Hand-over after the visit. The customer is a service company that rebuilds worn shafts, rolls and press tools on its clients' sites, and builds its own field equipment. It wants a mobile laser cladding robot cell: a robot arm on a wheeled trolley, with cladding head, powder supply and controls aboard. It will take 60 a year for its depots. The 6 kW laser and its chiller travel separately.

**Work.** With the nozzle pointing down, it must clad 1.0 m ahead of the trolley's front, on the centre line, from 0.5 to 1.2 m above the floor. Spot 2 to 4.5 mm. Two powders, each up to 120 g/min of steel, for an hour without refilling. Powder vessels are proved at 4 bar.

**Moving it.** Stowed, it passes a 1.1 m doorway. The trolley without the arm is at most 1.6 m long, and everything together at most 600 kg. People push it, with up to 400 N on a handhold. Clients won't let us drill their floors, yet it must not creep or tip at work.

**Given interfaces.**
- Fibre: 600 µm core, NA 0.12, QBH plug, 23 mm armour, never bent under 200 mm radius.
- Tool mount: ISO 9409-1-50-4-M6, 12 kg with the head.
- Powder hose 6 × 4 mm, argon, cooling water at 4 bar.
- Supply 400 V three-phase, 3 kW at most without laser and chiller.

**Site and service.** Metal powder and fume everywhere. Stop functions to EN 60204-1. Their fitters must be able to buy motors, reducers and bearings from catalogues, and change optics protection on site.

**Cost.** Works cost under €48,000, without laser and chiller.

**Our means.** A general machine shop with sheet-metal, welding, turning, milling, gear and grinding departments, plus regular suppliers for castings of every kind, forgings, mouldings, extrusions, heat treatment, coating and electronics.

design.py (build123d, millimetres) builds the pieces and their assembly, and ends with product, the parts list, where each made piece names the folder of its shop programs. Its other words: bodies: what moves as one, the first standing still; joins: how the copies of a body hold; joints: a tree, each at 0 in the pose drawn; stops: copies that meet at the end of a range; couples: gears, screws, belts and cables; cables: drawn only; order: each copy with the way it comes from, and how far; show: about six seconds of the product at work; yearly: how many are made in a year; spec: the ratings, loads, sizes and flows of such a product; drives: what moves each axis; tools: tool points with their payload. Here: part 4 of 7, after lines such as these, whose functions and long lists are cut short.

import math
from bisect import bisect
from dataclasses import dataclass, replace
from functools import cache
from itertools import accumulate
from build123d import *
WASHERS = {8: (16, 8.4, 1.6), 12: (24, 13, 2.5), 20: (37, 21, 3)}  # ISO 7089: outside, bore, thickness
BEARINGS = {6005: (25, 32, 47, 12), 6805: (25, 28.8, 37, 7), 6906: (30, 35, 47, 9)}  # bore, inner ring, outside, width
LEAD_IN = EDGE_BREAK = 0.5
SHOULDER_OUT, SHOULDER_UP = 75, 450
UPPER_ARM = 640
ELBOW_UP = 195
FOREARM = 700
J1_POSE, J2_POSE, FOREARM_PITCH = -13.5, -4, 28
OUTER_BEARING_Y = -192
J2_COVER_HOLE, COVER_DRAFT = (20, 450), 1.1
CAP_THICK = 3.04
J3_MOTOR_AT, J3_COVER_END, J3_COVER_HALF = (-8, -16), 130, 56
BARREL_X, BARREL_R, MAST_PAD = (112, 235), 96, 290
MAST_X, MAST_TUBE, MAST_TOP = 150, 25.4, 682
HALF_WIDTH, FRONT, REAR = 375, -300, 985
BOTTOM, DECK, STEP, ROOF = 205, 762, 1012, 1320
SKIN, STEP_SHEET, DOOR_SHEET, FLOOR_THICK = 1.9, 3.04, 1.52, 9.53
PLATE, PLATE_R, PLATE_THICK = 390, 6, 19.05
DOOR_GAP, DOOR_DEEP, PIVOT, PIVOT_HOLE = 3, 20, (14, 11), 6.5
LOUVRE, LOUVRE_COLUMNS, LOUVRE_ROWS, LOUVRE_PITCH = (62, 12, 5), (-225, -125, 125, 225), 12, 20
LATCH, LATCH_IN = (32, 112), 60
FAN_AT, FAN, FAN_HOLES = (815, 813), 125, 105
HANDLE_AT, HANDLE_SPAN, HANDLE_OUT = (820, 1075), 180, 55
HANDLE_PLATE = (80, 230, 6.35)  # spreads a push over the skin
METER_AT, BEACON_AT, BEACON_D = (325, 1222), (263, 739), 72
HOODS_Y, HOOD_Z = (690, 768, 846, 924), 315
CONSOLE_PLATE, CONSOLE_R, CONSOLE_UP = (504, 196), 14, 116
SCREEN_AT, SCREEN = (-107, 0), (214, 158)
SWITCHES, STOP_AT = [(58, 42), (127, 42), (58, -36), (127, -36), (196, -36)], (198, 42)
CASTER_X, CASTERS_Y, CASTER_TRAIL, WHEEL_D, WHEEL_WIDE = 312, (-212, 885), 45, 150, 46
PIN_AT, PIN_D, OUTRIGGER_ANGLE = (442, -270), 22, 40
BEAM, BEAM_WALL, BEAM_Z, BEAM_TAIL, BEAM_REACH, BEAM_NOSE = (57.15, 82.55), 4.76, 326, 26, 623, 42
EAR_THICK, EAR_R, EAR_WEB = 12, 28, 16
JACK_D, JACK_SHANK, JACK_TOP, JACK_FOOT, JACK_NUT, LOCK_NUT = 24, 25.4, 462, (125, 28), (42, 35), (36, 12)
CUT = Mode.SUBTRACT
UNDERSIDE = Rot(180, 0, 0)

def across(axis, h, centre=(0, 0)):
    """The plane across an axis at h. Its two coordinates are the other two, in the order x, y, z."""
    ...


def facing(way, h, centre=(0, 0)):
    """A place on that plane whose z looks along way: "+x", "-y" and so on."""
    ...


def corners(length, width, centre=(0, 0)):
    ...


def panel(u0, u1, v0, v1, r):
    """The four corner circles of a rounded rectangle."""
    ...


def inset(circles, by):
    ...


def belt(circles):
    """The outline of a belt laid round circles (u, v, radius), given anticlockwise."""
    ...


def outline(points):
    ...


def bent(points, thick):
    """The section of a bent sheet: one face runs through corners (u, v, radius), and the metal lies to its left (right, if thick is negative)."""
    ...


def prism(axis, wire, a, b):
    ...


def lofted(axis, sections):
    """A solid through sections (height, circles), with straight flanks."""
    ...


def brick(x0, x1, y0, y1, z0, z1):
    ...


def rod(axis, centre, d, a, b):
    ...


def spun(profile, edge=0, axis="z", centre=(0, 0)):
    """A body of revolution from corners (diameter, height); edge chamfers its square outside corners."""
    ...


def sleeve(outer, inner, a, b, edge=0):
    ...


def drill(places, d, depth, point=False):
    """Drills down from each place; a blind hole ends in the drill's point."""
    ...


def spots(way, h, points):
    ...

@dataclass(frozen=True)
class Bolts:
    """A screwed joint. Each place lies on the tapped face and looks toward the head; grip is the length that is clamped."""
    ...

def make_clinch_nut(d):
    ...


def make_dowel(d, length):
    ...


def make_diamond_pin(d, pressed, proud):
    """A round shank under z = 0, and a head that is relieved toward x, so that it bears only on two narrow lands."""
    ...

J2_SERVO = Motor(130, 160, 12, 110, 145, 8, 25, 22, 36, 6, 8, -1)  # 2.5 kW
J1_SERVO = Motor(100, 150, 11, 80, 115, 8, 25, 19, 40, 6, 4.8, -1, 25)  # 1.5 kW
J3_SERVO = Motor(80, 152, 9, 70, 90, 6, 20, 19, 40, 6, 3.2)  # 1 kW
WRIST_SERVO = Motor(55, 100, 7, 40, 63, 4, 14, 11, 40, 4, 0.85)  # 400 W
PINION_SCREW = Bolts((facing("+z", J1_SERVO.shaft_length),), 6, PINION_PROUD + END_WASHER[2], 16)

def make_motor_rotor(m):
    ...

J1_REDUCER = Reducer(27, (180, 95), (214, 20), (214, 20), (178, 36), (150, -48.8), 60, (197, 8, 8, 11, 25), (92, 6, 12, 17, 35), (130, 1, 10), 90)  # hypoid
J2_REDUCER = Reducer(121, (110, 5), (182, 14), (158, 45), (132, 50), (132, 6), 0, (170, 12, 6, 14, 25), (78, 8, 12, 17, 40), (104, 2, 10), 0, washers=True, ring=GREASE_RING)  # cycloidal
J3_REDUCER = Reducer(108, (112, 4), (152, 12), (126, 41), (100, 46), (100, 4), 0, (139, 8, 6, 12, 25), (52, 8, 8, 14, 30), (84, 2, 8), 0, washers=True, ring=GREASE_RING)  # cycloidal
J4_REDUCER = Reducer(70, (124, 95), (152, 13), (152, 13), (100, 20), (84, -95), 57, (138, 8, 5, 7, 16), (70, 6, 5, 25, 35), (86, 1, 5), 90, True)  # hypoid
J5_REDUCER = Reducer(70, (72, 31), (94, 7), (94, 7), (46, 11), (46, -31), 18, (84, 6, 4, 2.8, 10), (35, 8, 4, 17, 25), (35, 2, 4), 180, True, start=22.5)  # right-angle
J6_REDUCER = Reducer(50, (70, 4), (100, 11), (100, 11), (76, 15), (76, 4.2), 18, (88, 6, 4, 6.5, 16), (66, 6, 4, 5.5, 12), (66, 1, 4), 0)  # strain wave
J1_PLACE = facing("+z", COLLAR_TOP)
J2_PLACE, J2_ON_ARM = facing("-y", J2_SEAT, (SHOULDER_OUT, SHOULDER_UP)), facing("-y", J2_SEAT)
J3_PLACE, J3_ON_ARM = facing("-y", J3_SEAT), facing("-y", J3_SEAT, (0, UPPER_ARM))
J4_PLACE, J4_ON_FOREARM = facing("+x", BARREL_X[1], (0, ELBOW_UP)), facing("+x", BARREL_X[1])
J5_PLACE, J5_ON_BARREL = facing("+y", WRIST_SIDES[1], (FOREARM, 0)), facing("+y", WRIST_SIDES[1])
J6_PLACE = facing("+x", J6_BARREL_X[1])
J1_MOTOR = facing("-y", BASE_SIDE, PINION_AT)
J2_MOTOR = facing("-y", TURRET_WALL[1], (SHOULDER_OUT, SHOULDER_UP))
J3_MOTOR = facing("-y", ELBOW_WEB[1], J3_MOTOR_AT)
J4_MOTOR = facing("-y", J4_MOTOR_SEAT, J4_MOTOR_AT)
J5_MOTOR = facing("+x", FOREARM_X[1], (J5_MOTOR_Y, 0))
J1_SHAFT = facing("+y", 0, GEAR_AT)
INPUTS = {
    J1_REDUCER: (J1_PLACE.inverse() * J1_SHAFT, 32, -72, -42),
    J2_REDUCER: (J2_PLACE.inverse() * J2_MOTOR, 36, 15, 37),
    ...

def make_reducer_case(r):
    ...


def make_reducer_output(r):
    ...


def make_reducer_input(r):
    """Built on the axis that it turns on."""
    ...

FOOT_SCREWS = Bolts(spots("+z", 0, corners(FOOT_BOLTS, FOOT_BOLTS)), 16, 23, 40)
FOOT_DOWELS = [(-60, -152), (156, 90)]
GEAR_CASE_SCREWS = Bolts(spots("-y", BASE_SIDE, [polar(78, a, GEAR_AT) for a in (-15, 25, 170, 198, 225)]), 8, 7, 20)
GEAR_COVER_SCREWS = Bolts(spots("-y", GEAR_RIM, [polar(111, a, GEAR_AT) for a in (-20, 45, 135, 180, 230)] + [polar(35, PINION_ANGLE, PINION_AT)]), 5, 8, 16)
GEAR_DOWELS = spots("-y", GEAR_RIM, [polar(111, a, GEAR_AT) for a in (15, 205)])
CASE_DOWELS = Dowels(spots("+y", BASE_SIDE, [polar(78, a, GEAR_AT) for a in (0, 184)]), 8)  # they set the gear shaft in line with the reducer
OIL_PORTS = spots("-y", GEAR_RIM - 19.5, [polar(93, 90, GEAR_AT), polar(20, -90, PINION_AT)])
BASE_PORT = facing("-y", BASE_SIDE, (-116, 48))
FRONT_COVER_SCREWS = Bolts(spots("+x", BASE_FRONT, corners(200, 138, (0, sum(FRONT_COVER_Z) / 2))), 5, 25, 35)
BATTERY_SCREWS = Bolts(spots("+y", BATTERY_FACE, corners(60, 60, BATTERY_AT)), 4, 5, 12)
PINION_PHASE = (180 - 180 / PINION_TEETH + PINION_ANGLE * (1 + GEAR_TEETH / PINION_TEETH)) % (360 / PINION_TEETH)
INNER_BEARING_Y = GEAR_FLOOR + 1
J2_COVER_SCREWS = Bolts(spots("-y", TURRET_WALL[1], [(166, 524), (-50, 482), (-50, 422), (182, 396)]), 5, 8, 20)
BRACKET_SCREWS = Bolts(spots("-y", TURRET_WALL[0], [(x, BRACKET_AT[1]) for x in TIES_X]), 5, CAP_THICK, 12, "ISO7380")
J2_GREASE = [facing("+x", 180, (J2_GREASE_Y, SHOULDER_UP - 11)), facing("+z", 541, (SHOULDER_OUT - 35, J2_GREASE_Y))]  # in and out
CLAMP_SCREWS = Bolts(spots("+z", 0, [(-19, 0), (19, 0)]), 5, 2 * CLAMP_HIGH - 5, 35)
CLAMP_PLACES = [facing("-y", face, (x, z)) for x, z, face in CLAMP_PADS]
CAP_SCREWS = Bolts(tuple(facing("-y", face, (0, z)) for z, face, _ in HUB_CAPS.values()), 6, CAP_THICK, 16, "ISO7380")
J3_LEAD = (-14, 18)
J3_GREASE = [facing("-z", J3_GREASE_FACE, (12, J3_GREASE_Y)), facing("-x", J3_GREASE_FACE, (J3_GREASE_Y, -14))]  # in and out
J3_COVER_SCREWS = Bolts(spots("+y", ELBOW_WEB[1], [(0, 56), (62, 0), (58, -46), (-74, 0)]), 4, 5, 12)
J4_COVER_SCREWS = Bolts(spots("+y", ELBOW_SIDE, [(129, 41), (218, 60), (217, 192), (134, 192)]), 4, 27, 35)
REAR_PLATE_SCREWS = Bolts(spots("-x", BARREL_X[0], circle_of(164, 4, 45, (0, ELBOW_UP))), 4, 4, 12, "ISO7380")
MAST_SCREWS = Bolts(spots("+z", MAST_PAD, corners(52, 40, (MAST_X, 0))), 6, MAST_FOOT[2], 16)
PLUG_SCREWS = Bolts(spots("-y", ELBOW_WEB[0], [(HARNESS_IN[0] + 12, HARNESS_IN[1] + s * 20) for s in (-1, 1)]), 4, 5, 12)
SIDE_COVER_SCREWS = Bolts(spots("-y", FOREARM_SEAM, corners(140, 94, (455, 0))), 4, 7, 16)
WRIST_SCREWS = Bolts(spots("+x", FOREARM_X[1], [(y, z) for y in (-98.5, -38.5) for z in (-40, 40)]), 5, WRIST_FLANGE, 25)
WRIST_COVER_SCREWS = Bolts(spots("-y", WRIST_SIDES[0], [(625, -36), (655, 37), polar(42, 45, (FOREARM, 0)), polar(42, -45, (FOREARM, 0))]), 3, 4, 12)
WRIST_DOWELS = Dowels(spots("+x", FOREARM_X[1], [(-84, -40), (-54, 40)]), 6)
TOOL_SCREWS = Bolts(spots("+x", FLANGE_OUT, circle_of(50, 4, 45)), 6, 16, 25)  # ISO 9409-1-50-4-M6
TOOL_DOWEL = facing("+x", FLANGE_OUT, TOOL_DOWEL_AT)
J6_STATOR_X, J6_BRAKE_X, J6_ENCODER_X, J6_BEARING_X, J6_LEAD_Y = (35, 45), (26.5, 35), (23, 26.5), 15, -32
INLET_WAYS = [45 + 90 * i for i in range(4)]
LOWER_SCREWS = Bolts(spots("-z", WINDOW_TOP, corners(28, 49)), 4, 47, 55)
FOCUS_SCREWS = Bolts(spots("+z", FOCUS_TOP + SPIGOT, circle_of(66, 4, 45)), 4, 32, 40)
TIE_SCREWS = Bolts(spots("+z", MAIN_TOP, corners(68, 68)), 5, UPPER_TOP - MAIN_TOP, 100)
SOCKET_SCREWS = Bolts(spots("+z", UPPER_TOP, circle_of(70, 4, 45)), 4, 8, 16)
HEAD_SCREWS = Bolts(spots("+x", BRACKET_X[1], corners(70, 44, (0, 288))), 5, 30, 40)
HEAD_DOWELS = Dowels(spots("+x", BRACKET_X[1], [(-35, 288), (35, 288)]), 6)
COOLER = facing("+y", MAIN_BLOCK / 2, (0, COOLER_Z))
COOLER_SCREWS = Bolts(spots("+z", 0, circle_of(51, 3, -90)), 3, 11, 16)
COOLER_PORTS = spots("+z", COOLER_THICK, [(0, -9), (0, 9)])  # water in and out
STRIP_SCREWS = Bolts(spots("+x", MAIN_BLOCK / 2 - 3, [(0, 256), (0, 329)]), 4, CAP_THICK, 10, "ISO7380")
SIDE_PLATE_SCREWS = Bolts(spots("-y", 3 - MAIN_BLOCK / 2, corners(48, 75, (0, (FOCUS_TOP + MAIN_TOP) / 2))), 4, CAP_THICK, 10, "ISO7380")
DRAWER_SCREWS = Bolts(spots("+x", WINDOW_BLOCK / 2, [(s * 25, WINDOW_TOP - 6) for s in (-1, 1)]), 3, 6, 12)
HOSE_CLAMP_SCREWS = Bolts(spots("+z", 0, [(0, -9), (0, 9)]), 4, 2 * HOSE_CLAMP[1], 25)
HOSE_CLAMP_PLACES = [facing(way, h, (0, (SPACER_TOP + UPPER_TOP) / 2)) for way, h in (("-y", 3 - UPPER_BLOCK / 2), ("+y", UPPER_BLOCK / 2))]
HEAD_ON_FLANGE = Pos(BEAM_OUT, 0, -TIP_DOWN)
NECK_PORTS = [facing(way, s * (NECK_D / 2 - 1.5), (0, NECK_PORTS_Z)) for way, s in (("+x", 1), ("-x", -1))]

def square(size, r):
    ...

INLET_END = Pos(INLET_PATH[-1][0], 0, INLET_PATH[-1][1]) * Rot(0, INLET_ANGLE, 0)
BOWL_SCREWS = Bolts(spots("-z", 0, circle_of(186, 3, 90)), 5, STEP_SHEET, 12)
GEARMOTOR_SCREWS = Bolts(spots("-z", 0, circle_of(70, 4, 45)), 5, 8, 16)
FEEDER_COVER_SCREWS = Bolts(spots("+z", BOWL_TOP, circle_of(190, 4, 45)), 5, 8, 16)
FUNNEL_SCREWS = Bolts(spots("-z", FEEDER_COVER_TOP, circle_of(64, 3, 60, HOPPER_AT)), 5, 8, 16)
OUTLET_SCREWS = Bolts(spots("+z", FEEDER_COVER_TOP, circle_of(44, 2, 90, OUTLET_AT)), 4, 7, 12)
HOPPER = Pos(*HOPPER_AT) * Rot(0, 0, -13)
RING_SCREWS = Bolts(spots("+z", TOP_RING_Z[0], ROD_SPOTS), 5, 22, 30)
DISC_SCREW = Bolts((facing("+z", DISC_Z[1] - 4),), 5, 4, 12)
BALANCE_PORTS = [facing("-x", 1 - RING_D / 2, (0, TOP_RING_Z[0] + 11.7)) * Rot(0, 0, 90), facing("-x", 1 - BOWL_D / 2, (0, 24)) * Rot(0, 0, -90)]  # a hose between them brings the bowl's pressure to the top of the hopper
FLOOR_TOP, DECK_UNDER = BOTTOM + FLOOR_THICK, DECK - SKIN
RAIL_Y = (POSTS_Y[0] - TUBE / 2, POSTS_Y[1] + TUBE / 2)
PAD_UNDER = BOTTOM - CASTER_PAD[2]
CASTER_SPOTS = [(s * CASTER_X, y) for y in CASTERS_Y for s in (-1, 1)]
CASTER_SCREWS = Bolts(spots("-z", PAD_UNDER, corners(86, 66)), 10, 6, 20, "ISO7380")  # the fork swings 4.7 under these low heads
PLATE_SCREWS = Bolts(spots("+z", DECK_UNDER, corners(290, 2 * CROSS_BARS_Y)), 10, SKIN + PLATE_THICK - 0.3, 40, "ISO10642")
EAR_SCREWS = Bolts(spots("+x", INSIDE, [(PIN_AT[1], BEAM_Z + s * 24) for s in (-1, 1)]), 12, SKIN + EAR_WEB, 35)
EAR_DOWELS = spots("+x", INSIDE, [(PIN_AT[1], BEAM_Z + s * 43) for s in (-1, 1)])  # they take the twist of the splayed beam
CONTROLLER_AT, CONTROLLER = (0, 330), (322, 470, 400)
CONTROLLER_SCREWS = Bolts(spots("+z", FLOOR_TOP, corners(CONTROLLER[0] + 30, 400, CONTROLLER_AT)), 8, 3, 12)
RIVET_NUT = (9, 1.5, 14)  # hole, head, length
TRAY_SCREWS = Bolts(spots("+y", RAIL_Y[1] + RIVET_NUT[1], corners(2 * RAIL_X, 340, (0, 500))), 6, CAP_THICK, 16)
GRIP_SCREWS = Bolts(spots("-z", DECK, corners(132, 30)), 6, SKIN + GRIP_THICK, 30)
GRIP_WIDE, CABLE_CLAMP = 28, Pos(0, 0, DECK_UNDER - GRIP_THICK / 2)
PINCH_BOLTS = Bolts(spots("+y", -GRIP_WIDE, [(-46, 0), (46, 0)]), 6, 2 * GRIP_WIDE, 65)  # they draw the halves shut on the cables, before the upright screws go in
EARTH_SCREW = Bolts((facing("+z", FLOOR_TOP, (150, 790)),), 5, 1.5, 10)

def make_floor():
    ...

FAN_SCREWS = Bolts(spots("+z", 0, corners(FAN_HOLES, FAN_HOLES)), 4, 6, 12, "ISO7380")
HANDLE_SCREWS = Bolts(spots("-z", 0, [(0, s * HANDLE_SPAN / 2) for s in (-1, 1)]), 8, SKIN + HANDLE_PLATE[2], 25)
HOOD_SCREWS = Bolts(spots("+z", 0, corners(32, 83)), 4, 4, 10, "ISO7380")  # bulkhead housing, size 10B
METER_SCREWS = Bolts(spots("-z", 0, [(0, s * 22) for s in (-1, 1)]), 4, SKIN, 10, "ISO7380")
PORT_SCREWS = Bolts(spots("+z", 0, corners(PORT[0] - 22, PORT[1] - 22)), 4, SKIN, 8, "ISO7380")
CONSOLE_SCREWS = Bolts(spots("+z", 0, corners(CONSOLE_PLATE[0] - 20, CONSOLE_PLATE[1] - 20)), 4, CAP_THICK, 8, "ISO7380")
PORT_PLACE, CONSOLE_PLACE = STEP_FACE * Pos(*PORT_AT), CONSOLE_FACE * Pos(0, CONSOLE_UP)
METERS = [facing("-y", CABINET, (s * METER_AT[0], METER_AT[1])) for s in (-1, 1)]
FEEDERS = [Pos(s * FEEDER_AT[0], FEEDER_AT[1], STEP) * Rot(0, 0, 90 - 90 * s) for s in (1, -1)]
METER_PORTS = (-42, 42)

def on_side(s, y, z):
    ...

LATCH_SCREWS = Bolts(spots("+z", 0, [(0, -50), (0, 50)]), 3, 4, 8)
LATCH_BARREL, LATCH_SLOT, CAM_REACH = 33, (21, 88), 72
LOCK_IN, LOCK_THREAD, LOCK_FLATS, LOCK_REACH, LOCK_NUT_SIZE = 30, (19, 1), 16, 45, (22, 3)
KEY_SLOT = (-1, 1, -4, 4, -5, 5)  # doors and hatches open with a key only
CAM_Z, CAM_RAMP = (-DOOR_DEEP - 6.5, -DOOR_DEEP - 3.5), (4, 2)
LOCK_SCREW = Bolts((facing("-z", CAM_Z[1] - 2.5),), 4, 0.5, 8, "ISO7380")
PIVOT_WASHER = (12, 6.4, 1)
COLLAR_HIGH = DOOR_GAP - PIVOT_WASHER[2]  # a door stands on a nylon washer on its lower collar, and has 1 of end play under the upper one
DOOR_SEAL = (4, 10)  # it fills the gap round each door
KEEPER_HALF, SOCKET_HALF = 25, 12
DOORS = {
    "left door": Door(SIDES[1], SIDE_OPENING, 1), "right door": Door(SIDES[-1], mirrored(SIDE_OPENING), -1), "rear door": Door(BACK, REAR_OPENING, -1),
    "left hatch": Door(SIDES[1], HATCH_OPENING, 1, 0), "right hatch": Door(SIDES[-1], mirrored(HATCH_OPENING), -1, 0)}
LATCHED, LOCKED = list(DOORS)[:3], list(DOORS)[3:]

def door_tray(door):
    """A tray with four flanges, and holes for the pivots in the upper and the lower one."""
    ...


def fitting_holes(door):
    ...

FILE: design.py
def louvre_spots():
    return [(x, (i - (LOUVRE_ROWS - 1) / 2) * LOUVRE_PITCH + 5) for x in LOUVRE_COLUMNS for i in range(LOUVRE_ROWS)]


def louvred_door(door):
    length, width, high = LOUVRE
    ridge, foot = [(s * (length / 2 - high), -width / 2, high) for s in (1, -1)], [(x, y, 0) for x, y in corners(length, width)]
    faces = [foot, [foot[0], foot[1], ridge[0]], [foot[1], foot[2], ridge[1], ridge[0]], [foot[2], foot[3], ridge[1]], [foot[3], foot[0], *ridge]]
    hood = Solid(Shell([Face(Wire.make_polygon(f)) for f in faces])).fix()
    with BuildPart() as part:
        door_tray(door)
        add([hood.moved(Pos(*p)) for p in louvre_spots()])
        add([hood.moved(Pos(*p, -DOOR_SHEET)) for p in louvre_spots()], mode=CUT)
        fitting_holes(door)
    return part.part


@cache
def make_left_door():
    return louvred_door(DOORS["left door"])


@cache
def make_right_door():
    return louvred_door(DOORS["right door"])


@cache
def make_rear_door():
    with BuildPart() as door:
        door_tray(DOORS["rear door"])
        fitting_holes(DOORS["rear door"])
    return door.part


HATCH_LOCK = Pos(LOCK_IN - DOORS["left hatch"].size[0] / 2, 0)
HATCH_PLACES = [DOORS["left hatch"].place, DOORS["right hatch"].place * Rot(0, 0, 180)]


def lock_barrel(play, end):
    """A thread with two flats."""
    return sleeve(LOCK_THREAD[0] + 2 * play, 0, end, 0) & brick(-20, 20, -LOCK_FLATS / 2 - play, LOCK_FLATS / 2 + play, end, 0)


@cache
def make_hatch():
    door = DOORS["left hatch"]
    with BuildPart() as hatch:
        door_tray(door)
        add(lock_barrel(0.1, -DOOR_SHEET).moved(HATCH_LOCK), mode=CUT)
        drill([door.place.inverse() * door.earth], 5, DOOR_SHEET)
    return hatch.part


@cache
def make_lock_body():
    with BuildPart() as body:
        add([lock_barrel(0, -DOOR_DEEP), spun([(0, 0), (22, 0), (22, 3), (18, 5), (0, 5)])])
        add(sleeve(13.1, 0, -DOOR_DEEP, 5), mode=CUT)
    return body.part


@cache
def make_lock_plug():
    with BuildPart() as plug:
        add([sleeve(13, 0, CAM_Z[1], 5), prism("z", square(8, 0.5), CAM_Z[1] - 2.5, CAM_Z[1])])
        add(brick(*KEY_SLOT), mode=CUT)
        LOCK_SCREW.tap()
    return plug.part


@cache
def make_lock_cam():
    """It points to -x, and its screw's head bears on the thin web that closes its square hole."""
    with BuildPart() as cam:
        add(cam_blade(LOCK_REACH))
        add(prism("z", square(8.1, 0.5), CAM_Z[1] - 2.5, CAM_Z[1]), mode=CUT)
        LOCK_SCREW.clear()
    return cam.part


@cache
def make_pivot():
    with BuildPart() as pivot:
        add(brick(-SOCKET_HALF, SOCKET_HALF, 0.2, 10, -17, -SKIN))
        add(rod("y", (0, -PIVOT[1]), 10, -COLLAR_HIGH, 0.2))
        add(rod("y", (0, -PIVOT[1]), 6, -DOOR_GAP, 10), mode=CUT)
    return pivot.part


def make_door_seal(name):
    """Sponge tape, stuck round the door's flanges and over their open corners, and notched at the pivots. The opening's edge presses it in by a quarter."""
    door, (thick, wide) = DOORS[name], DOOR_SEAL
    u, v = (size / 2 for size in door.size)
    with BuildPart() as seal:
        add(prism("z", belt(panel(-u - thick, u + thick, -v - thick, v + thick, 2)), -wide, 0))
        add([brick(-u, u, -v, v, -wide, 0), rod("y", (door.hand * (u - PIVOT[0]), -PIVOT[1]), PIVOT_WASHER[0] + 1, -2 * v, 2 * v)], mode=CUT)
    return seal.part


@cache
def make_catch():
    """A keeper for the latch's cam, with a magnetic lip on which the door shuts."""
    with BuildPart() as catch:
        add(brick(-14, -0.5, -KEEPER_HALF, KEEPER_HALF, -DOOR_DEEP - 3, -SKIN) + brick(-14, 10, -8, 8, -DOOR_DEEP - 3, -DOOR_DEEP))
    return catch.part


@cache
def make_latch_body():
    with BuildPart() as body:
        add(prism("z", belt(panel(-LATCH[0] / 2, LATCH[0] / 2, -LATCH[1] / 2, LATCH[1] / 2, 3)), 0, 4))
        add(rod("z", (0, LATCH_BARREL), 20, -DOOR_DEEP - 3, 0))
        add([prism("z", belt(panel(-10, 10, -42, 20, 3)), 2.5, 4), rod("z", (0, LATCH_BARREL), 12.1, -30, 4)], mode=CUT)
        LATCH_SCREWS.clear()
    return body.part


def cam_blade(reach):
    """Its edges ramp under the keeper, and draw the door in past its seal."""
    (back, face), (run, rise), plan = CAM_Z, CAM_RAMP, [(0, 0, 10), (7 - reach, 0, 7)]
    return lofted("z", [(back, plan), (face - rise, plan), (face, inset(plan, run))])


@cache
def make_latch_cam():
    """About its spindle, which only a key turns; the cam points to -x."""
    with BuildPart() as cam:
        add(sleeve(12, 0, -DOOR_DEEP - 4, 4) + sleeve(16, 0, 4.1, 5) + sleeve(12, 0, 3, 5))
        add(cam_blade(CAM_REACH))
        add(brick(*KEY_SLOT), mode=CUT)
    return cam.part


@cache
def make_handle_plate():
    width, length, thick = HANDLE_PLATE
    with BuildPart() as plate:
        with BuildSketch(Plane.XY.offset(-SKIN - thick)):
            RectangleRounded(width, length, 8)
        extrude(amount=thick)
        HANDLE_SCREWS.clear()
    return plate.part


@cache
def make_handle():
    half = HANDLE_SPAN / 2 + 10
    with BuildPart() as handle:
        add(prism("x", bent([(-half, 0), (-half, HANDLE_OUT - 18, 24), (18 - half, HANDLE_OUT, 24), (half - 18, HANDLE_OUT, 24), (half, HANDLE_OUT - 18, 24), (half, 0)], -19), -12, 12))
        HANDLE_SCREWS.tap()
    return handle.part


# ================================================================ casters and outriggers
AXLE = (CASTER_TRAIL, WHEEL_D / 2)


@cache
def make_caster_plate():
    with BuildPart() as plate:
        add(prism("z", belt(panel(-55, 55, -45, 45, 8)), PAD_UNDER - 6, PAD_UNDER))
        add(spun([(0, PAD_UNDER), (66, PAD_UNDER), (66, 173), (20, 173), (20, 164.9), (30, 164.9), (30, 161), (0, 161)]))
        CASTER_SCREWS.clear()
    return plate.part


@cache
def make_caster_fork():
    y, z = AXLE
    with BuildPart() as fork:
        add([prism("x", outline([(-36, 172.9), (-36, 100, 50), (y - 12, z - 28, 20), (y + 30, z - 14, 20), (y + 14, 130), (y, 172.9)]), s * 26, s * 31) for s in (-1, 1)])
        add(prism("z", belt([(0, 0, 37), (22, y - 8, 9), (-22, y - 8, 9)]), 165, 172.9))
        add(prism("x", bent([(y - 2, 164), (y + 35, 158, 8), (y + 62, 140, 8), (y + 92, 140)], 4), -27, 27))  # the brake pedal
        add(spun([(0, -38), (20, -38), (20, -30), (12, -30), (12, 30), (20, 30), (20, 38), (0, 38)], 1, "x", AXLE))
        add(rod("z", (0, 0), 20.1, 160, 180), mode=CUT)
    return fork.part


@cache
def make_caster_hub():
    with BuildPart() as hub:
        add(spun([(12.1, -25.8), (34, -25.8), (40, -14), (104, -14), (110, -22), (118, -22), (118, 22), (110, 22), (104, 14), (40, 14), (34, 25.8), (12.1, 25.8)], 0, "x", AXLE))
    return hub.part


@cache
def make_caster_tyre():
    with BuildPart() as tyre:
        add(spun([(118, -WHEEL_WIDE / 2), (WHEEL_D, -WHEEL_WIDE / 2), (WHEEL_D, WHEEL_WIDE / 2), (118, WHEEL_WIDE / 2)], 0, "x", AXLE))
        fillet(tyre.edges().filter_by(GeomType.CIRCLE).group_by(SortBy.RADIUS)[-1], 9)
    return tyre.part


# The outrigger's pieces stand about its pin; x points along the beam, and for the bracket away from the cart
# The pin, of quenched and tempered bar, is the clamp too. Its nut, at 130 N m (220 N on a 0.6 m bar), draws the ears on the beam's boss with 38 kN (210 MPa in the round relief),
# and that holds the beam with 180 N m, spread or stowed. The two together resist 690 N m of yaw, without the braked casters; J1 gives 430
BOSS_D, BOSS_PROUD, BOSS_PLAY, PIN_THREAD, PIN_ROOT, PIN_RELIEF, PIN_HEAD, PIN_NUT = 42, 3, 0.15, 20, 16.8, 4, (36, 6), (30, 10)
# The foot rocks and stands still on a spherical washer (DIN 6319 C) in a 120 degree seat, and hangs on a circlip (DIN 471)
BALL_WASHER, BALL_R, SEAT_D, JACK_SPIGOT = (30, 17, 5.3), 22, 32, (16, 12)
BALL_CENTRE = JACK_FOOT[1] - SEAT_D / 2 * math.tan(math.pi / 6) + BALL_R / math.cos(math.pi / 6)
JACK_SHOULDER = BALL_CENTRE - math.sqrt(BALL_R ** 2 - BALL_WASHER[1] ** 2 / 4) + BALL_WASHER[2]
CIRCLIP, CLIP_Z = (22, 15.2, 1), 14
FOOT_PLAY, FOOT_ROOF = 1.2, CLIP_Z + CIRCLIP[2] + 1
FOOT_TILT = round(math.degrees(FOOT_PLAY / (BALL_CENTRE - FOOT_ROOF)), 1)
EAR_BACK = HALF_WIDTH - PIN_AT[0]
BEAM_UNDER = BEAM_Z - BEAM[1] / 2
BOSS_Z = (BEAM_UNDER - BOSS_PROUD, BEAM_UNDER + BEAM[1] + BOSS_PROUD)
EAR_GAP = (BOSS_Z[0], BOSS_Z[1] + BOSS_PLAY)
EAR_Z = (EAR_GAP[0] - EAR_THICK, EAR_GAP[1] + EAR_THICK)
PIN_NUT_Z = EAR_Z[0] - WASHERS[PIN_THREAD][2]
PIN_END = PIN_NUT_Z - PIN_NUT[1] - 4
PINS = {s: Pos(s * PIN_AT[0], PIN_AT[1], 0) * Rot(0, 0, 90 - 90 * s) for s in (1, -1)}
BEAMS = {s: PINS[s] * Rot(0, 0, -s * OUTRIGGER_ANGLE) for s in (1, -1)}
JACKS = {s: BEAMS[s] * Pos(BEAM_REACH, 0, 0) for s in (1, -1)}
ON_PIN = Pos(-PIN_AT[0], -PIN_AT[1], 0)
EAR_BOLTS = EAR_SCREWS.at(ON_PIN)


@cache
def make_outrigger_bracket():
    ear = outline([(EAR_BACK, -EAR_R), (EAR_R, -EAR_R, EAR_R), (EAR_R, EAR_R, EAR_R), (EAR_BACK, EAR_R)])
    with BuildPart() as bracket:
        add(prism("z", ear, *EAR_Z))
        add(prism("y", belt(panel(EAR_BACK + EAR_WEB, 60, *EAR_GAP, 7)), -40, 40), mode=CUT)
        drill([ON_PIN * p * Pos(0, 0, SKIN) * UNDERSIDE for p in EAR_DOWELS], 10, 12, True)
        add(rod("z", (0, 0), PIN_D, 0, 500), mode=CUT)
        EAR_BOLTS.clear()
    return bracket.part


@cache
def make_outrigger_pin():
    high, d, (head, thick), root, neck = EAR_Z[1], PIN_D - 0.08, PIN_HEAD, PIN_ROOT, PIN_NUT_Z + PIN_RELIEF / 2
    with BuildPart() as pin:
        add(spun([(0, PIN_END), (root, PIN_END), (PIN_THREAD, PIN_END + 1.6), (PIN_THREAD, neck), (d, neck), (d, high), (head, high), (head, high + thick - 1), (head - 2, high + thick), (0, high + thick)]))
        with BuildSketch(Plane.XZ):
            with Locations((root / 2 + PIN_RELIEF, neck)):
                SlotOverall(2 * PIN_RELIEF, PIN_RELIEF)
        revolve(mode=CUT)
        add([brick(s * PIN_NUT[0] / 2, s * head, -head, head, high, high + thick) for s in (-1, 1)], mode=CUT)  # for a spanner
    return pin.part


@cache
def make_pivot_boss():
    with BuildPart() as boss:
        add(sleeve(BOSS_D, PIN_D, *BOSS_Z, LEAD_IN))
    return boss.part


@cache
def make_beam():
    with BuildPart() as beam:
        with BuildSketch(across("x", -BEAM_TAIL, (0, BEAM_Z))):
            RectangleRounded(*BEAM, 1.5 * BEAM_WALL)
            RectangleRounded(BEAM[0] - 2 * BEAM_WALL, BEAM[1] - 2 * BEAM_WALL, BEAM_WALL / 2, mode=CUT)
        extrude(amount=BEAM_TAIL + BEAM_REACH + BEAM_NOSE)
        add([rod("z", (0, 0), BOSS_D + 0.2, 0, 500), rod("z", (BEAM_REACH, 0), JACK_D + 1, 0, 500)], mode=CUT)
    return beam.part


@cache
def make_jack_nut():
    d, high = JACK_NUT
    with BuildPart() as nut:
        add(sleeve(d, JACK_D, BEAM_UNDER - high, BEAM_UNDER, 1))
    return nut.part


JACK_THREAD = (150, 435)
JACK_FLATS = 17
LOCK_NUT_Z = BEAM_UNDER - JACK_NUT[1] - LOCK_NUT[1]
JACK_LIFT = LOCK_NUT_Z - (JACK_THREAD[0] - 6)  # until the lock nut, run down to the shank, meets the nut
BEAM_STOWED = math.degrees(math.acos(EAR_BACK / math.hypot(BEAM_REACH + BEAM_NOSE, BEAM[0] / 2)) - math.atan2(BEAM[0] / 2, BEAM_REACH + BEAM_NOSE))  # against the door
BEAM_FORWARD = math.degrees(math.atan2(EAR_R, EAR_BACK + EAR_WEB) - math.asin(BEAM[0] / 2 / math.hypot(EAR_R, EAR_BACK + EAR_WEB)))  # against the bracket


@cache
def make_jack_screw():
    (low, high), (spigot, end), (_, groove, clip) = JACK_THREAD, JACK_SPIGOT, CIRCLIP
    with BuildPart() as screw:
        add(spun([(0, end), (spigot - 1, end), (spigot, end + 0.5), (spigot, JACK_SHOULDER), (JACK_SHANK, JACK_SHOULDER), (JACK_SHANK, low - 6), (20, low - 6), (20, low), (JACK_D, low), (JACK_D, high),
                  (20, high + 2), (20, JACK_TOP - 1), (18, JACK_TOP), (0, JACK_TOP)]))
        add(sleeve(spigot, groove, CLIP_Z, CLIP_Z + clip + 0.1), mode=CUT)
        add([brick(s * JACK_FLATS / 2, s * 20, -20, 20, JACK_TOP - 20, JACK_TOP) for s in (-1, 1)], mode=CUT)  # for a spanner
    return screw.part


@cache
def make_jack_foot():
    (d, high), bore, roof = JACK_FOOT, JACK_SPIGOT[0] + 2 * FOOT_PLAY, FOOT_ROOF
    with BuildPart() as foot:
        add(spun([(30, 0), (d - 4, 0), (d, 2), (d, 14), (d - 16, high - 4), (40, high - 4), (36, high), (SEAT_D, high), (bore, high - (SEAT_D - bore) / 2 * math.tan(math.pi / 6)), (bore, roof), (30, roof)], LEAD_IN))
    return foot.part


@cache
def make_ball_washer():
    outer, inner, high = BALL_WASHER
    with BuildPart() as washer:
        add(sleeve(outer, inner, JACK_SHOULDER - high, JACK_SHOULDER))
        with Locations((0, 0, BALL_CENTRE)):
            Sphere(BALL_R, mode=Mode.INTERSECT)
    return washer.part


# ================================================================ controls: bought units stand on z = 0
SCREEN_SCREWS = Bolts(spots("-z", 0, corners(SCREEN[0] - 40, SCREEN[1] - 8, SCREEN_AT)), 3, CAP_THICK, 8).at(Pos(0, 0, CAP_THICK))
SWITCH_THREAD = (22, 1)
# Of the five black switches, one is the main switch (EN 60204-1 5.3), one the key for teaching, and one the reset, which springs back
*SELECTORS, MODE_AT, RESET_AT, MAIN_AT = SWITCHES
MAIN_SWITCH, MAIN_SWITCH_Z = (46, 56), (-88, -24)  # its contact block, behind the plate


@cache
def make_console_plate():
    with BuildPart() as plate:
        with BuildSketch():
            RectangleRounded(*CONSOLE_PLATE, CONSOLE_R)
            with Locations(SCREEN_AT):
                RectangleRounded(SCREEN[0] - 16, SCREEN[1] - 16, 2, mode=CUT)
            with Locations(*SWITCHES, STOP_AT):
                Circle(22.5 / 2, mode=CUT)  # IEC 60947-5-1
        extrude(amount=CAP_THICK)
        chamfer(plate.faces().sort_by(Axis.Z)[-1].outer_wire().edges(), EDGE_BREAK)
        CONSOLE_SCREWS.clear()
        SCREEN_SCREWS.clear()
    return plate.part


@cache
def make_screen_case():
    (x, y), (length, width) = SCREEN_AT, SCREEN
    with BuildPart() as case:
        add(prism("z", belt(panel(x - length / 2, x + length / 2, y - width / 2, y + width / 2, 4)), CAP_THICK, 12))
        add(prism("z", belt(panel(x - 98, x + 98, y - 70, y + 70, 3)), -36, CAP_THICK))
        add([brick(x - 77, x + 77, y - 34, y + 52, 10, 12), *[brick(x + u - 8, x + u + 8, y - 64, y - 50, 11.3, 12) for u in range(-77, 78, 22)]], mode=CUT)
        SCREEN_SCREWS.tap()
    return case.part


@cache
def make_block(length, width, low, high, r=0):
    with BuildPart() as block:
        with BuildSketch(Plane.XY.offset(low)):
            RectangleRounded(length, width, r) if r else Rectangle(length, width)
        extrude(amount=high - low)
    return block.part


@cache
def make_round(*profile):
    with BuildPart() as part:
        add(spun([(0, profile[0][1]), *profile, (0, profile[-1][1])]))
    return part.part


@cache
def make_selector(padlock=False, key=False):
    with BuildPart() as switch:
        add(make_round((19, -40), (19, -16), (22, -16), (22, 0), (36, 0), (36, 6), (30, 10)))
        add(prism("z", belt([(0, -16, 4), (0, 16, 3)]), 6, 24))
        if padlock:
            add(rod("x", (-10, 17), 6, -5, 5), mode=CUT)
        if key:
            add(brick(*KEY_SLOT).moved(Pos(0, 0, 20)), mode=CUT)
    return switch.part


@cache
def make_switch_block():
    """It latches on the main switch's stem; shrouds cover the terminals at both ends."""
    (width, length), (rear, front) = MAIN_SWITCH, MAIN_SWITCH_Z
    with BuildPart() as block:
        add(prism("z", belt(panel(-width / 2, width / 2, -length / 2, length / 2, 3)), rear, front))
        add(sleeve(19, 0, -40, front), mode=CUT)
    return block.part


@cache
def make_fan():
    with BuildPart() as fan:
        add(prism("z", square(FAN, 6), 0, FAN_SCREWS.grip))
        add(sleeve(FAN - 11, 0, -38, 11, 2))
        add([sleeve(d, d - 12, 7, 11) for d in (106, 88, 70, 52)], mode=CUT)
        add([brick(-56, 56, -2, 2, 6, 11).rotate(Axis.Z, a) for a in (30, 90, 150)])
        FAN_SCREWS.clear()
    return fan.part


@cache
def make_hood():
    with BuildPart() as hood:
        add(prism("z", belt(panel(-21.5, 21.5, -46.5, 46.5, 5)), 0, HOOD_SCREWS.grip))
        add(prism("z", belt(panel(-21, 21, -36.5, 36.5, 5)), 0, 28) + prism("z", belt(panel(-23, 23, -38, 38, 7)), 28, 46) + brick(-15, 15, -30, 30, -14, 0))
        add([brick(s * 21, s * 27, -24, 24, 12, 38) for s in (-1, 1)])  # locking levers
        HOOD_SCREWS.clear()
    return hood.part


@cache
def make_meter():
    with BuildPart() as meter:
        add(prism("z", belt(panel(-15, 15, -56, 56, 2)), 0, 30))
        add([rod("z", (0, v), 10, -16, 0) for v in METER_PORTS])
        METER_SCREWS.tap()
    return meter.part


@cache
def make_controller():
    (x, y), (width, length, high) = CONTROLLER_AT, CONTROLLER
    with BuildPart() as rack:
        add(brick(x - width / 2, x + width / 2, y - length / 2, y + length / 2, FLOOR_TOP, FLOOR_TOP + high))
        add(brick(x - width / 2 - 28, x + width / 2 + 28, y - length / 2, y + length / 2, FLOOR_TOP, FLOOR_TOP + 3))
        add(brick(x - 60, x + width / 2, y - length / 2 + 2, y + length / 2 - 2, FLOOR_TOP + 3, FLOOR_TOP + high - 2), mode=CUT)
        add([brick(x - width / 2, x - 90, y + v - 5, y + v + 5, FLOOR_TOP + 60, FLOOR_TOP + high - 40) for v in range(-200, 201, 20)], mode=CUT)  # heat sink
        CONTROLLER_SCREWS.clear()
    return rack.part


RACK_PLUGS, RACK_PLUGS_Z, RACK_PLUG_OUT = {"harness": 175, "J2": 235, "J1": 295, "mains": 345, "24 V": 392, "safety": 439, "PLC": 486, "pendant": 533}, FLOOR_TOP + 300, 24


@cache
def make_controller_lid():
    """It shuts the boards in on a gasket, and every cable comes to a keyed plug on it."""
    (x, y), (width, length, high) = CONTROLLER_AT, CONTROLLER
    side = x + width / 2
    with BuildPart() as lid:
        add(brick(side, side + 2, y - length / 2, y + length / 2, FLOOR_TOP + 3, FLOOR_TOP + high))
        add([prism("x", belt(panel(u - 16, u + 16, RACK_PLUGS_Z - 30, RACK_PLUGS_Z + 30, 4)), side, side + RACK_PLUG_OUT) for u in RACK_PLUGS.values()])
    return lid.part


@cache
def make_rack_board(length, width, chips):
    """A board of the controller, with a row of modules and a row of plugs."""
    with BuildPart() as board:
        add(brick(-length / 2, length / 2, -width / 2, width / 2, 0, 12))
        with Locations((0, 0, 12)), GridLocations(length / chips, width / 2, chips, 2):
            Box(0.7 * length / chips, 0.3 * width, 30, align=(Align.CENTER, Align.CENTER, Align.MIN))
    return board.part


# The gear tray: x as seen from the rear door, y up, z toward the door
TRAY = Plane((0, RAIL_Y[1] + RIVET_NUT[1] + CAP_THICK, 0), (-1, 0, 0), (0, 1, 0)).location
TRAY_Z, RAILS_Z, RAIL_LENGTH = (290, 950), (830, 620), 560
RAIL_SCREWS = Bolts(spots("+z", 0, [(s * (RAIL_LENGTH / 2 - 10), 0) for s in (-1, 1)]), 4, 1, 8, "ISO7380")
EARTH_AT = (-290, 600)
TRAY_HOLES = [(-200, 380), (-50, 725), (150, 725)]
BOARD, BOARD_AT, BOARD_THICK, STANDOFF = (110, 80), (110, 450), 1.6, 12
BOARD_UP = STANDOFF - CAP_THICK
BOARD_HOLES = corners(BOARD[0] - 10, BOARD[1] - 10)
BOARD_SCREWS = Bolts(spots("+z", BOARD_UP, BOARD_HOLES), 3, BOARD_THICK, 8).at(Pos(*BOARD_AT))
DEVICES = {  # name: what it is, width, height, depth, grams, finish, places on the rails
    "Main breaker": ("circuit breaker 3-pole 400 V 16 A", 54, 90, 70, 380, "white plastic", [(-235, 0)]),
    "Contactor": ("contactor 3-pole 400 V 25 A with mirror contact, coil 24 V", 45, 90, 90, 420, "dark grey plastic", [(-178, 0), (-128, 0)]),
    "Power supply": ("power supply two-phase 400 V to 24 V 480 W 20 A, 30 A for 4 s, fused", 80, 125, 127, 1400, "aluminium", [(-55, 0)]),
    "Circuit protector": ("electronic circuit breaker 24 V, eight fused channels of 1 to 10 A", 42, 100, 115, 250, "grey plastic", [(15, 0)]),
    "Safety relay": ("two-channel safety relay 24 V with monitored reset, eight contacts of 6 A, four of them with an off-delay of 1.5 s", 45, 100, 115, 430, "yellow plastic", [(61, 0), (107, 0)]),
    "Enabling relay": ("two-channel safety relay 24 V for an enabling switch", 23, 100, 115, 210, "yellow plastic", [(15, 1)]),
    "PLC": ("PLC 24 V, 14 inputs, 10 outputs and one analogue output", 110, 100, 75, 420, "dark grey plastic", [(190, 0)]),
    "Terminals": ("terminal strip with earth terminals, 400 V 32 A", 100, 50, 45, 260, "grey plastic", [(-200, 1)]),
    "Feeder drive": ("servo drive 24 V 8 A", 40, 120, 110, 600, "black plastic", [(-90, 1), (-35, 1)]),
    "Regulator": ("argon pressure regulator 10 to 1.5 bar, with gauge, rail mounted", 40, 80, 75, 260, "grey plastic", [(60, 1)]),
    "Gas valve": ("3/2 solenoid valve for argon 24 V 5 W, venting through a filter when off, rail mounted", 30, 80, 50, 220, "blue plastic", [(120, 1), (180, 1)]),
    "Shield gas valve": ("argon mass flow controller 30 l/min, 24 V 6 W, rail mounted", 40, 100, 90, 520, "blue plastic", [(235, 1)])}


@cache
def make_tray():
    with BuildPart() as tray:
        add(prism("z", belt(panel(-340, 340, *TRAY_Z, 6)), -CAP_THICK, 0))
        TRAY_SCREWS.at(TRAY.inverse()).clear()
        drill(spots("+z", 0, TRAY_HOLES), 60, CAP_THICK)
        drill([Pos(*EARTH_AT)], 5, CAP_THICK)
        for z in RAILS_Z:
            RAIL_SCREWS.at(Pos(0, z)).clinch(CAP_THICK)
        drill([Pos(0, 0, -BOARD_UP) * p for p in BOARD_SCREWS.places], 4.2, CAP_THICK)
    return tray.part


@cache
def make_din_rail():  # EN 60715, 35 x 7.5
    half = [(12.5, 1), (12.5, 7.5), (17.5, 7.5), (17.5, 6.5), (13.5, 6.5), (13.5, 0)]
    with BuildPart() as rail:
        add(prism("x", outline(half + [(-y, z) for y, z in half[::-1]]), -RAIL_LENGTH / 2, RAIL_LENGTH / 2))
        RAIL_SCREWS.clear()
    return rail.part


@cache
def make_device(name):
    _, width, high, deep, *_ = DEVICES[name]
    half = [(17.5, 7.5), (17.5, 6.5), (17, 6.5), (17.5, 4), (high / 2, 4), (high / 2, 0.7 * deep), (high / 4, 0.7 * deep), (high / 4, deep)]  # a hook behind each edge of the rail
    with BuildPart() as device:
        add(prism("x", outline(half + [(-y, z) for y, z in half[::-1]]), -width / 2, width / 2))
    return device.part


def devices(name):
    return [TRAY * Pos(x, RAILS_Z[row]) * make_device(name) for x, row in DEVICES[name][6]]


@cache
def make_earth_stud():
    with BuildPart() as stud:
        add(spun([(0, 0), (5, 0), (5, 11.4), (3.8, 12), (0, 12)]))
    return stud.part


@cache
def make_earth_lug():
    with BuildPart() as lug:
        add(prism("z", belt([(0, 0, 5), (0, -12, 2.5)]), 0, 1) + rod("y", (0, 2.5), 5, -18, -10))
        add(rod("z", (0, 0), 5.3, 0, 1), mode=CUT)
    return lug.part


@cache
def make_standoff():
    with BuildPart() as standoff:
        add(sleeve(4.2, 3, 0, STANDOFF))
    return standoff.part


@cache
def make_output_board():
    with BuildPart() as board:
        with BuildSketch():
            Rectangle(*BOARD)
            with Locations(*BOARD_HOLES):
                Circle(1.6, mode=CUT)
        extrude(amount=BOARD_THICK)
    return board.part


# ================================================================ the links, as they stand
BASE = Pos(0, 0, DECK + PLATE_THICK) * Rot(0, 0, -90)
TURRET = BASE * Rot(0, 0, J1_POSE)
UPPER = TURRET * Pos(SHOULDER_OUT, 0, SHOULDER_UP) * Rot(0, J2_POSE, 0)
ELBOW = UPPER * Pos(0, 0, UPPER_ARM) * Rot(0, FOREARM_PITCH - J2_POSE, 0)
FORE = ELBOW * Pos(0, 0, ELBOW_UP)
WRIST = FORE * Pos(FOREARM, 0, 0) * Rot(0, -FOREARM_PITCH, 0)
HEAD = WRIST * HEAD_ON_FLANGE
MAST = ELBOW * Pos(MAST_X, 0, MAST_PAD)
WORLD = Location()
SHAFT = BASE * J1_SHAFT
MOTORS = {  # the motor, where it seats, and the body that carries it
    "J1": (J1_SERVO, BASE * J1_MOTOR, "cart"), "J2": (J2_SERVO, TURRET * J2_MOTOR, "turret"), "J3": (J3_SERVO, ELBOW * J3_MOTOR, "elbow"),
    "J4": (WRIST_SERVO, ELBOW * J4_MOTOR, "elbow"), "J5": (WRIST_SERVO, FORE * J5_MOTOR, "forearm")}
REDUCERS = {  # the reducer, where it seats, and the bodies of its case, its output and its input
    "J1": (J1_REDUCER, BASE * J1_PLACE, "cart", "turret", "J1 gear shaft"), "J2": (J2_REDUCER, TURRET * J2_PLACE, "turret", "upper arm", "J2 rotor"),
    "J3": (J3_REDUCER, ELBOW * J3_PLACE, "elbow", "upper arm", "J3 rotor"), "J4": (J4_REDUCER, ELBOW * J4_PLACE, "elbow", "forearm", "J4 rotor"),
    "J5": (J5_REDUCER, FORE * J5_PLACE, "forearm", "wrist", "J5 rotor"), "J6": (J6_REDUCER, WRIST * J6_PLACE, "wrist", "tool", "J6 rotor")}
OUTPUTS = {"J1": TURRET * J1_PLACE, "J2": UPPER * J2_ON_ARM, "J3": UPPER * J3_ON_ARM, "J4": FORE * J4_ON_FOREARM, "J5": WRIST * J5_ON_BARREL, "J6": WRIST * J6_PLACE}
PINION = MOTORS["J1"][1] * Rot(0, 0, PINION_PHASE)
GEAR_BEARINGS = [SHAFT * Pos(0, 0, z) for z in (INNER_BEARING_Y, OUTER_BEARING_Y - BEARINGS[6005][3])]
J6_BEARING = WRIST * facing("+x", J6_BEARING_X)
CASTERS = [Pos(*spot) for spot in CASTER_SPOTS]
WATER_PORTS = [[HEAD * COOLER * p for p in COOLER_PORTS], [HEAD * p for p in NECK_PORTS]]
HOPPERS = [place * HOPPER for place in FEEDERS]
FANS, HANDLES = ([on_side(s, *at) for s in (1, -1)] for at in (FAN_AT, HANDLE_AT))
HOODS = [on_side(1, y, HOOD_Z) for y in HOODS_Y]
LATCHES = [DOORS[name].latch for name in LATCHED]
CAMS = [DOORS[name].latch * Pos(0, LATCH_BARREL) * Rot(0, 0, 90 - 90 * DOORS[name].hand) for name in LATCHED]
LOCKS = [place * HATCH_LOCK for place in HATCH_PLACES]
DOOR_COPIES = ["Left door-1", "Right door-1", "Rear door-1", "Hatch-1", "Hatch-2"]
SWITCH_PLACES = [CONSOLE_PLACE * Pos(*at, CAP_THICK) for at in (*SWITCHES, STOP_AT)]
STUDS = [(TRAY * Pos(*EARTH_AT), CAP_THICK, "Tray-1"), *[(door.earth, DOOR_SHEET, copy) for door, copy in zip(DOORS.values(), DOOR_COPIES)]]  # place, sheet, piece
LUGS = [*[place for place, _, _ in STUDS], EARTH_SCREW.places[0] * Rot(0, 0, 180)]
J2_COVER_BUSH = TURRET * facing("-x", -72.4, J2_COVER_HOLE) * Rot(0, COVER_DRAFT, 0)
J3_COVER_BUSH = ELBOW * facing("+x", J3_MOTOR_AT[0] + J3_COVER_HALF - 0.4, J3_LEAD) * Rot(0, COVER_DRAFT, 0)
SCREW_PLUGS = [BASE * OIL_PORTS[1], BASE * BASE_PORT, *[TURRET * p for p in J2_GREASE], *[ELBOW * p for p in J3_GREASE]]
GREASE_SEALS = [place * UNDERSIDE for place in (REDUCERS["J2"][1], MOTORS["J2"][1], REDUCERS["J3"][1])]

INLETS = [HEAD * Rot(0, 0, a) * INLET_END for a in INLET_WAYS]
BALANCE_ENDS = [(hopper * BALANCE_PORTS[0], feeder * BALANCE_PORTS[1]) for hopper, feeder in zip(HOPPERS, FEEDERS)]
DIN_RAILS = [TRAY * Pos(0, z) for z in RAILS_Z]
BEACON = Pos(*BEACON_AT, ROOF)
BEACON_TIERS = [0, 20, 150, 203, 258, 275]  # foot, green, yellow, red, cap
RACK_BOARDS = [facing("+x", CONTROLLER_AT[0] - 60, (CONTROLLER_AT[1], FLOOR_TOP + z)) for z in (110, 300)]
SCREWS = {  # the joint, where it occurs, and the body that it belongs to
    "Caster screw": (CASTER_SCREWS, CASTERS, "cart"), "Bracket bolt": (EAR_BOLTS, list(PINS.values()), "cart"), "Plate screw": (PLATE_SCREWS, [WORLD], "cart"),
    "Controller screw": (CONTROLLER_SCREWS, [WORLD], "cart"), "Tray screw": (TRAY_SCREWS, [WORLD], "cart"), "Rail screw": (RAIL_SCREWS, DIN_RAILS, "cart"),
    "Board screw": (BOARD_SCREWS, [TRAY], "cart"), "Fan screw": (FAN_SCREWS, FANS, "cart"), "Handle screw": (HANDLE_SCREWS, HANDLES, "cart"),
    "Hood screw": (HOOD_SCREWS, HOODS, "cart"), "Meter screw": (METER_SCREWS, METERS, "cart"), "Port screw": (PORT_SCREWS, [PORT_PLACE], "cart"),
    "Console screw": (CONSOLE_SCREWS, [CONSOLE_PLACE], "cart"), "Screen screw": (SCREEN_SCREWS, [CONSOLE_PLACE], "cart"), "Latch screw": (LATCH_SCREWS, LATCHES, LATCHED),
    "Bowl screw": (BOWL_SCREWS, FEEDERS, "cart"), "Gearmotor screw": (GEARMOTOR_SCREWS, FEEDERS, "cart"), "Disc screw": (DISC_SCREW, FEEDERS, ["disc 1", "disc 2"]),
    "Feeder cover screw": (FEEDER_COVER_SCREWS, FEEDERS, "cart"), "Funnel screw": (FUNNEL_SCREWS, FEEDERS, "cart"), "Outlet screw": (OUTLET_SCREWS, FEEDERS, "cart"),
    "Cable clamp screw": (GRIP_SCREWS, [WORLD], "cart"), "Earth screw": (EARTH_SCREW, [WORLD], "cart"), "Lock screw": (LOCK_SCREW, LOCKS, [f"{name} cam" for name in LOCKED]),
    "Pinion screw": (PINION_SCREW, [PINION], "J1 rotor"), "Pinch bolt": (PINCH_BOLTS, [CABLE_CLAMP], "cart"),
    "Ring screw": (RING_SCREWS, HOPPERS, "cart"), "Foot screw": (FOOT_SCREWS, [BASE], "cart"), "Gear case screw": (GEAR_CASE_SCREWS, [BASE], "cart"),
    "Gear cover screw": (GEAR_COVER_SCREWS, [BASE], "cart"), "Front cover screw": (FRONT_COVER_SCREWS, [BASE], "cart"), "Battery screw": (BATTERY_SCREWS, [BASE], "cart"),
    "J2 cover screw": (J2_COVER_SCREWS, [TURRET], "turret"), "Harness bracket screw": (BRACKET_SCREWS, [TURRET], "turret"), "Cap screw": (CAP_SCREWS, [UPPER], "upper arm"),
    "Clamp screw": (CLAMP_SCREWS, [UPPER * p for p in CLAMP_PLACES], "upper arm"), "J3 cover screw": (J3_COVER_SCREWS, [ELBOW], "elbow"), "J4 cover screw": (J4_COVER_SCREWS, [ELBOW], "elbow"),
    "Rear plate screw": (REAR_PLATE_SCREWS, [ELBOW], "elbow"), "Mast screw": (MAST_SCREWS, [ELBOW], "elbow"), "Plug screw": (PLUG_SCREWS, [ELBOW], "elbow"),
    "Side cover screw": (SIDE_COVER_SCREWS, [FORE], "forearm"), "Wrist screw": (WRIST_SCREWS, [FORE], "forearm"), "Wrist cover screw": (WRIST_COVER_SCREWS, [FORE], "forearm"),
    "Tool screw": (TOOL_SCREWS, [WRIST], "tool"), "Head screw": (HEAD_SCREWS, [HEAD], "tool"), "Side plate screw": (SIDE_PLATE_SCREWS, [HEAD], "tool"),
    "Lower screw": (LOWER_SCREWS, [HEAD], "tool"), "Focus screw": (FOCUS_SCREWS, [HEAD], "tool"), "Tie screw": (TIE_SCREWS, [HEAD], "tool"),
    "Hose clamp screw": (HOSE_CLAMP_SCREWS, [HEAD * p for p in HOSE_CLAMP_PLACES], "tool"),
    "Socket screw": (SOCKET_SCREWS, [HEAD], "tool"), "Strip screw": (STRIP_SCREWS, [HEAD], "tool"), "Cooler screw": (COOLER_SCREWS, [HEAD * COOLER], "tool"), "Drawer screw": (DRAWER_SCREWS, [HEAD], "tool"),
    **{f"{j} motor screw": (m.bolts(WORLD), [place], body) for j, (m, place, body) in MOTORS.items()},
    **{f"{j} case screw": (r.case_bolts, [place], body) for j, (r, place, body, _, _) in REDUCERS.items()},
    **{f"{j} link screw": (r.link_bolts, [OUTPUTS[j]], body) for j, (r, _, _, body, _) in REDUCERS.items()}}
DOWELS = {  # the joint, where it occurs, its body, and the piece that the pins are pressed into
    "Case dowel": (CASE_DOWELS, BASE, "cart", "Gear case"), "Wrist dowel": (WRIST_DOWELS, FORE, "forearm", "Forearm"), "Head dowel": (HEAD_DOWELS, HEAD, "tool", "Head bracket"),
    **{f"{j} case dowel": (r.case_dowels, place, body, link) for (j, (r, place, body, _, _)), link in zip(REDUCERS.items(), ("Base", "Turret", "Elbow", "Elbow", "Wrist arm", "J6 housing"))},
    **{f"{j} link dowel": (r.link_dowels, OUTPUTS[j], body, f"{j} reducer output") for j, (r, _, _, body, _) in REDUCERS.items()}}
# Where a joint has two dowel holes, a round pin locates and a diamond pin only clocks: its reliefs face the round one, and take up the error in their distance
PIN_PAIRS = {  # the round pin's place and the diamond pin's, diameter, length pressed in, length that stands proud, where they occur, their body, and the piece that they are pressed into
    "Foot": (spots("+z", 0, FOOT_DOWELS), 8, 17, 18, BASE, "cart", "Arm plate"), "Gear": (GEAR_DOWELS, 6, 9, 7, BASE, "cart", "Gear case"),
    **{name.removesuffix(" dowel"): (pins.places, pins.d, pins.length // 2, pins.length // 2, *where) for name, (pins, *where) in DOWELS.items() if len(pins.places) == 2}}
DIAMOND_PINS = {  # as above; beside a close pilot the only dowel is a diamond pin, and its reliefs face the axis
    **{f"{pair} diamond pin": row[:5] for pair, row in PIN_PAIRS.items()},
    "Tool dowel": ((WORLD, TOOL_DOWEL), 6, 7, 7, WRIST), "J1 case dowel": ((WORLD, *J1_REDUCER.case_dowels.places), 8, 10, 10, REDUCERS["J1"][1])}
CLINCHED = {  # the nuts, their screws, the sheet's thickness, and the piece that each group of them sits in
    "Fan nut": ("Fan screw", SKIN, ["Left panel", "Right panel"]), "Hood nut": ("Hood screw", SKIN, ["Left panel"] * len(HOODS)), "Port nut": ("Port screw", SKIN, ["Step front"]),
    "Console nut": ("Console screw", SKIN, ["Rear panel"]), "Latch nut": ("Latch screw", DOOR_SHEET, [name.capitalize() for name in LATCHED]), "Rail nut": ("Rail screw", CAP_THICK, ["Tray"] * len(DIN_RAILS))}


def clinch_nuts(name):
    screw, sheet, _ = CLINCHED[name]
    bolts, frames, _ = SCREWS[screw]
    return [frame * p * Pos(0, 0, -sheet) * UNDERSIDE * make_clinch_nut(bolts.d) for frame in frames for p in bolts.places]


def screws(name):
    bolts, frames, _ = SCREWS[name]
    return bolts.screws(*frames)


def dowel(name):
    pins, frame, *_ = DOWELS[name]
    return pins.round_pin(frame)


def round_pin(pair):
    (place, _), d, pressed, proud, frame, *_ = PIN_PAIRS[pair]
    return frame * place * Pos(0, 0, -pressed) * make_dowel(d, pressed + proud)


def diamond_pin(name):
    (other, place), d, pressed, proud, frame = DIAMOND_PINS[name]
    x, y, _ = (place.inverse() * other).position
    return frame * place * Rot(0, 0, math.degrees(math.atan2(y, x))) * make_diamond_pin(d, pressed, proud)


def motor(joint, make):
    servo, place, _ = MOTORS[joint]
    return (PINION if joint == "J1" and make is make_motor_rotor else place) * make(servo)


def reducer_case(joint):
    return REDUCERS[joint][1] * make_reducer_case(REDUCERS[joint][0])


def reducer_output(joint):
    return OUTPUTS[joint] * make_reducer_output(REDUCERS[joint][0])


def reducer_input(joint):
    reducer, place, *_ = REDUCERS[joint]
    return place * INPUTS[reducer][0] * make_reducer_input(reducer)


def beacon_tier(i):
    low, high = BEACON_TIERS[i:i + 2]
    return BEACON * make_round(*([(24, -14), (24, 0), (BEACON_D - 16, 0), (BEACON_D, 10)] if i == 0 else [(BEACON_D, low)]), (BEACON_D, high - 1), (BEACON_D - 2, high))


if __name__ == "__main__":
    assembly = Compound(children=[
        WORLD * make_floor(),  # Floor-1
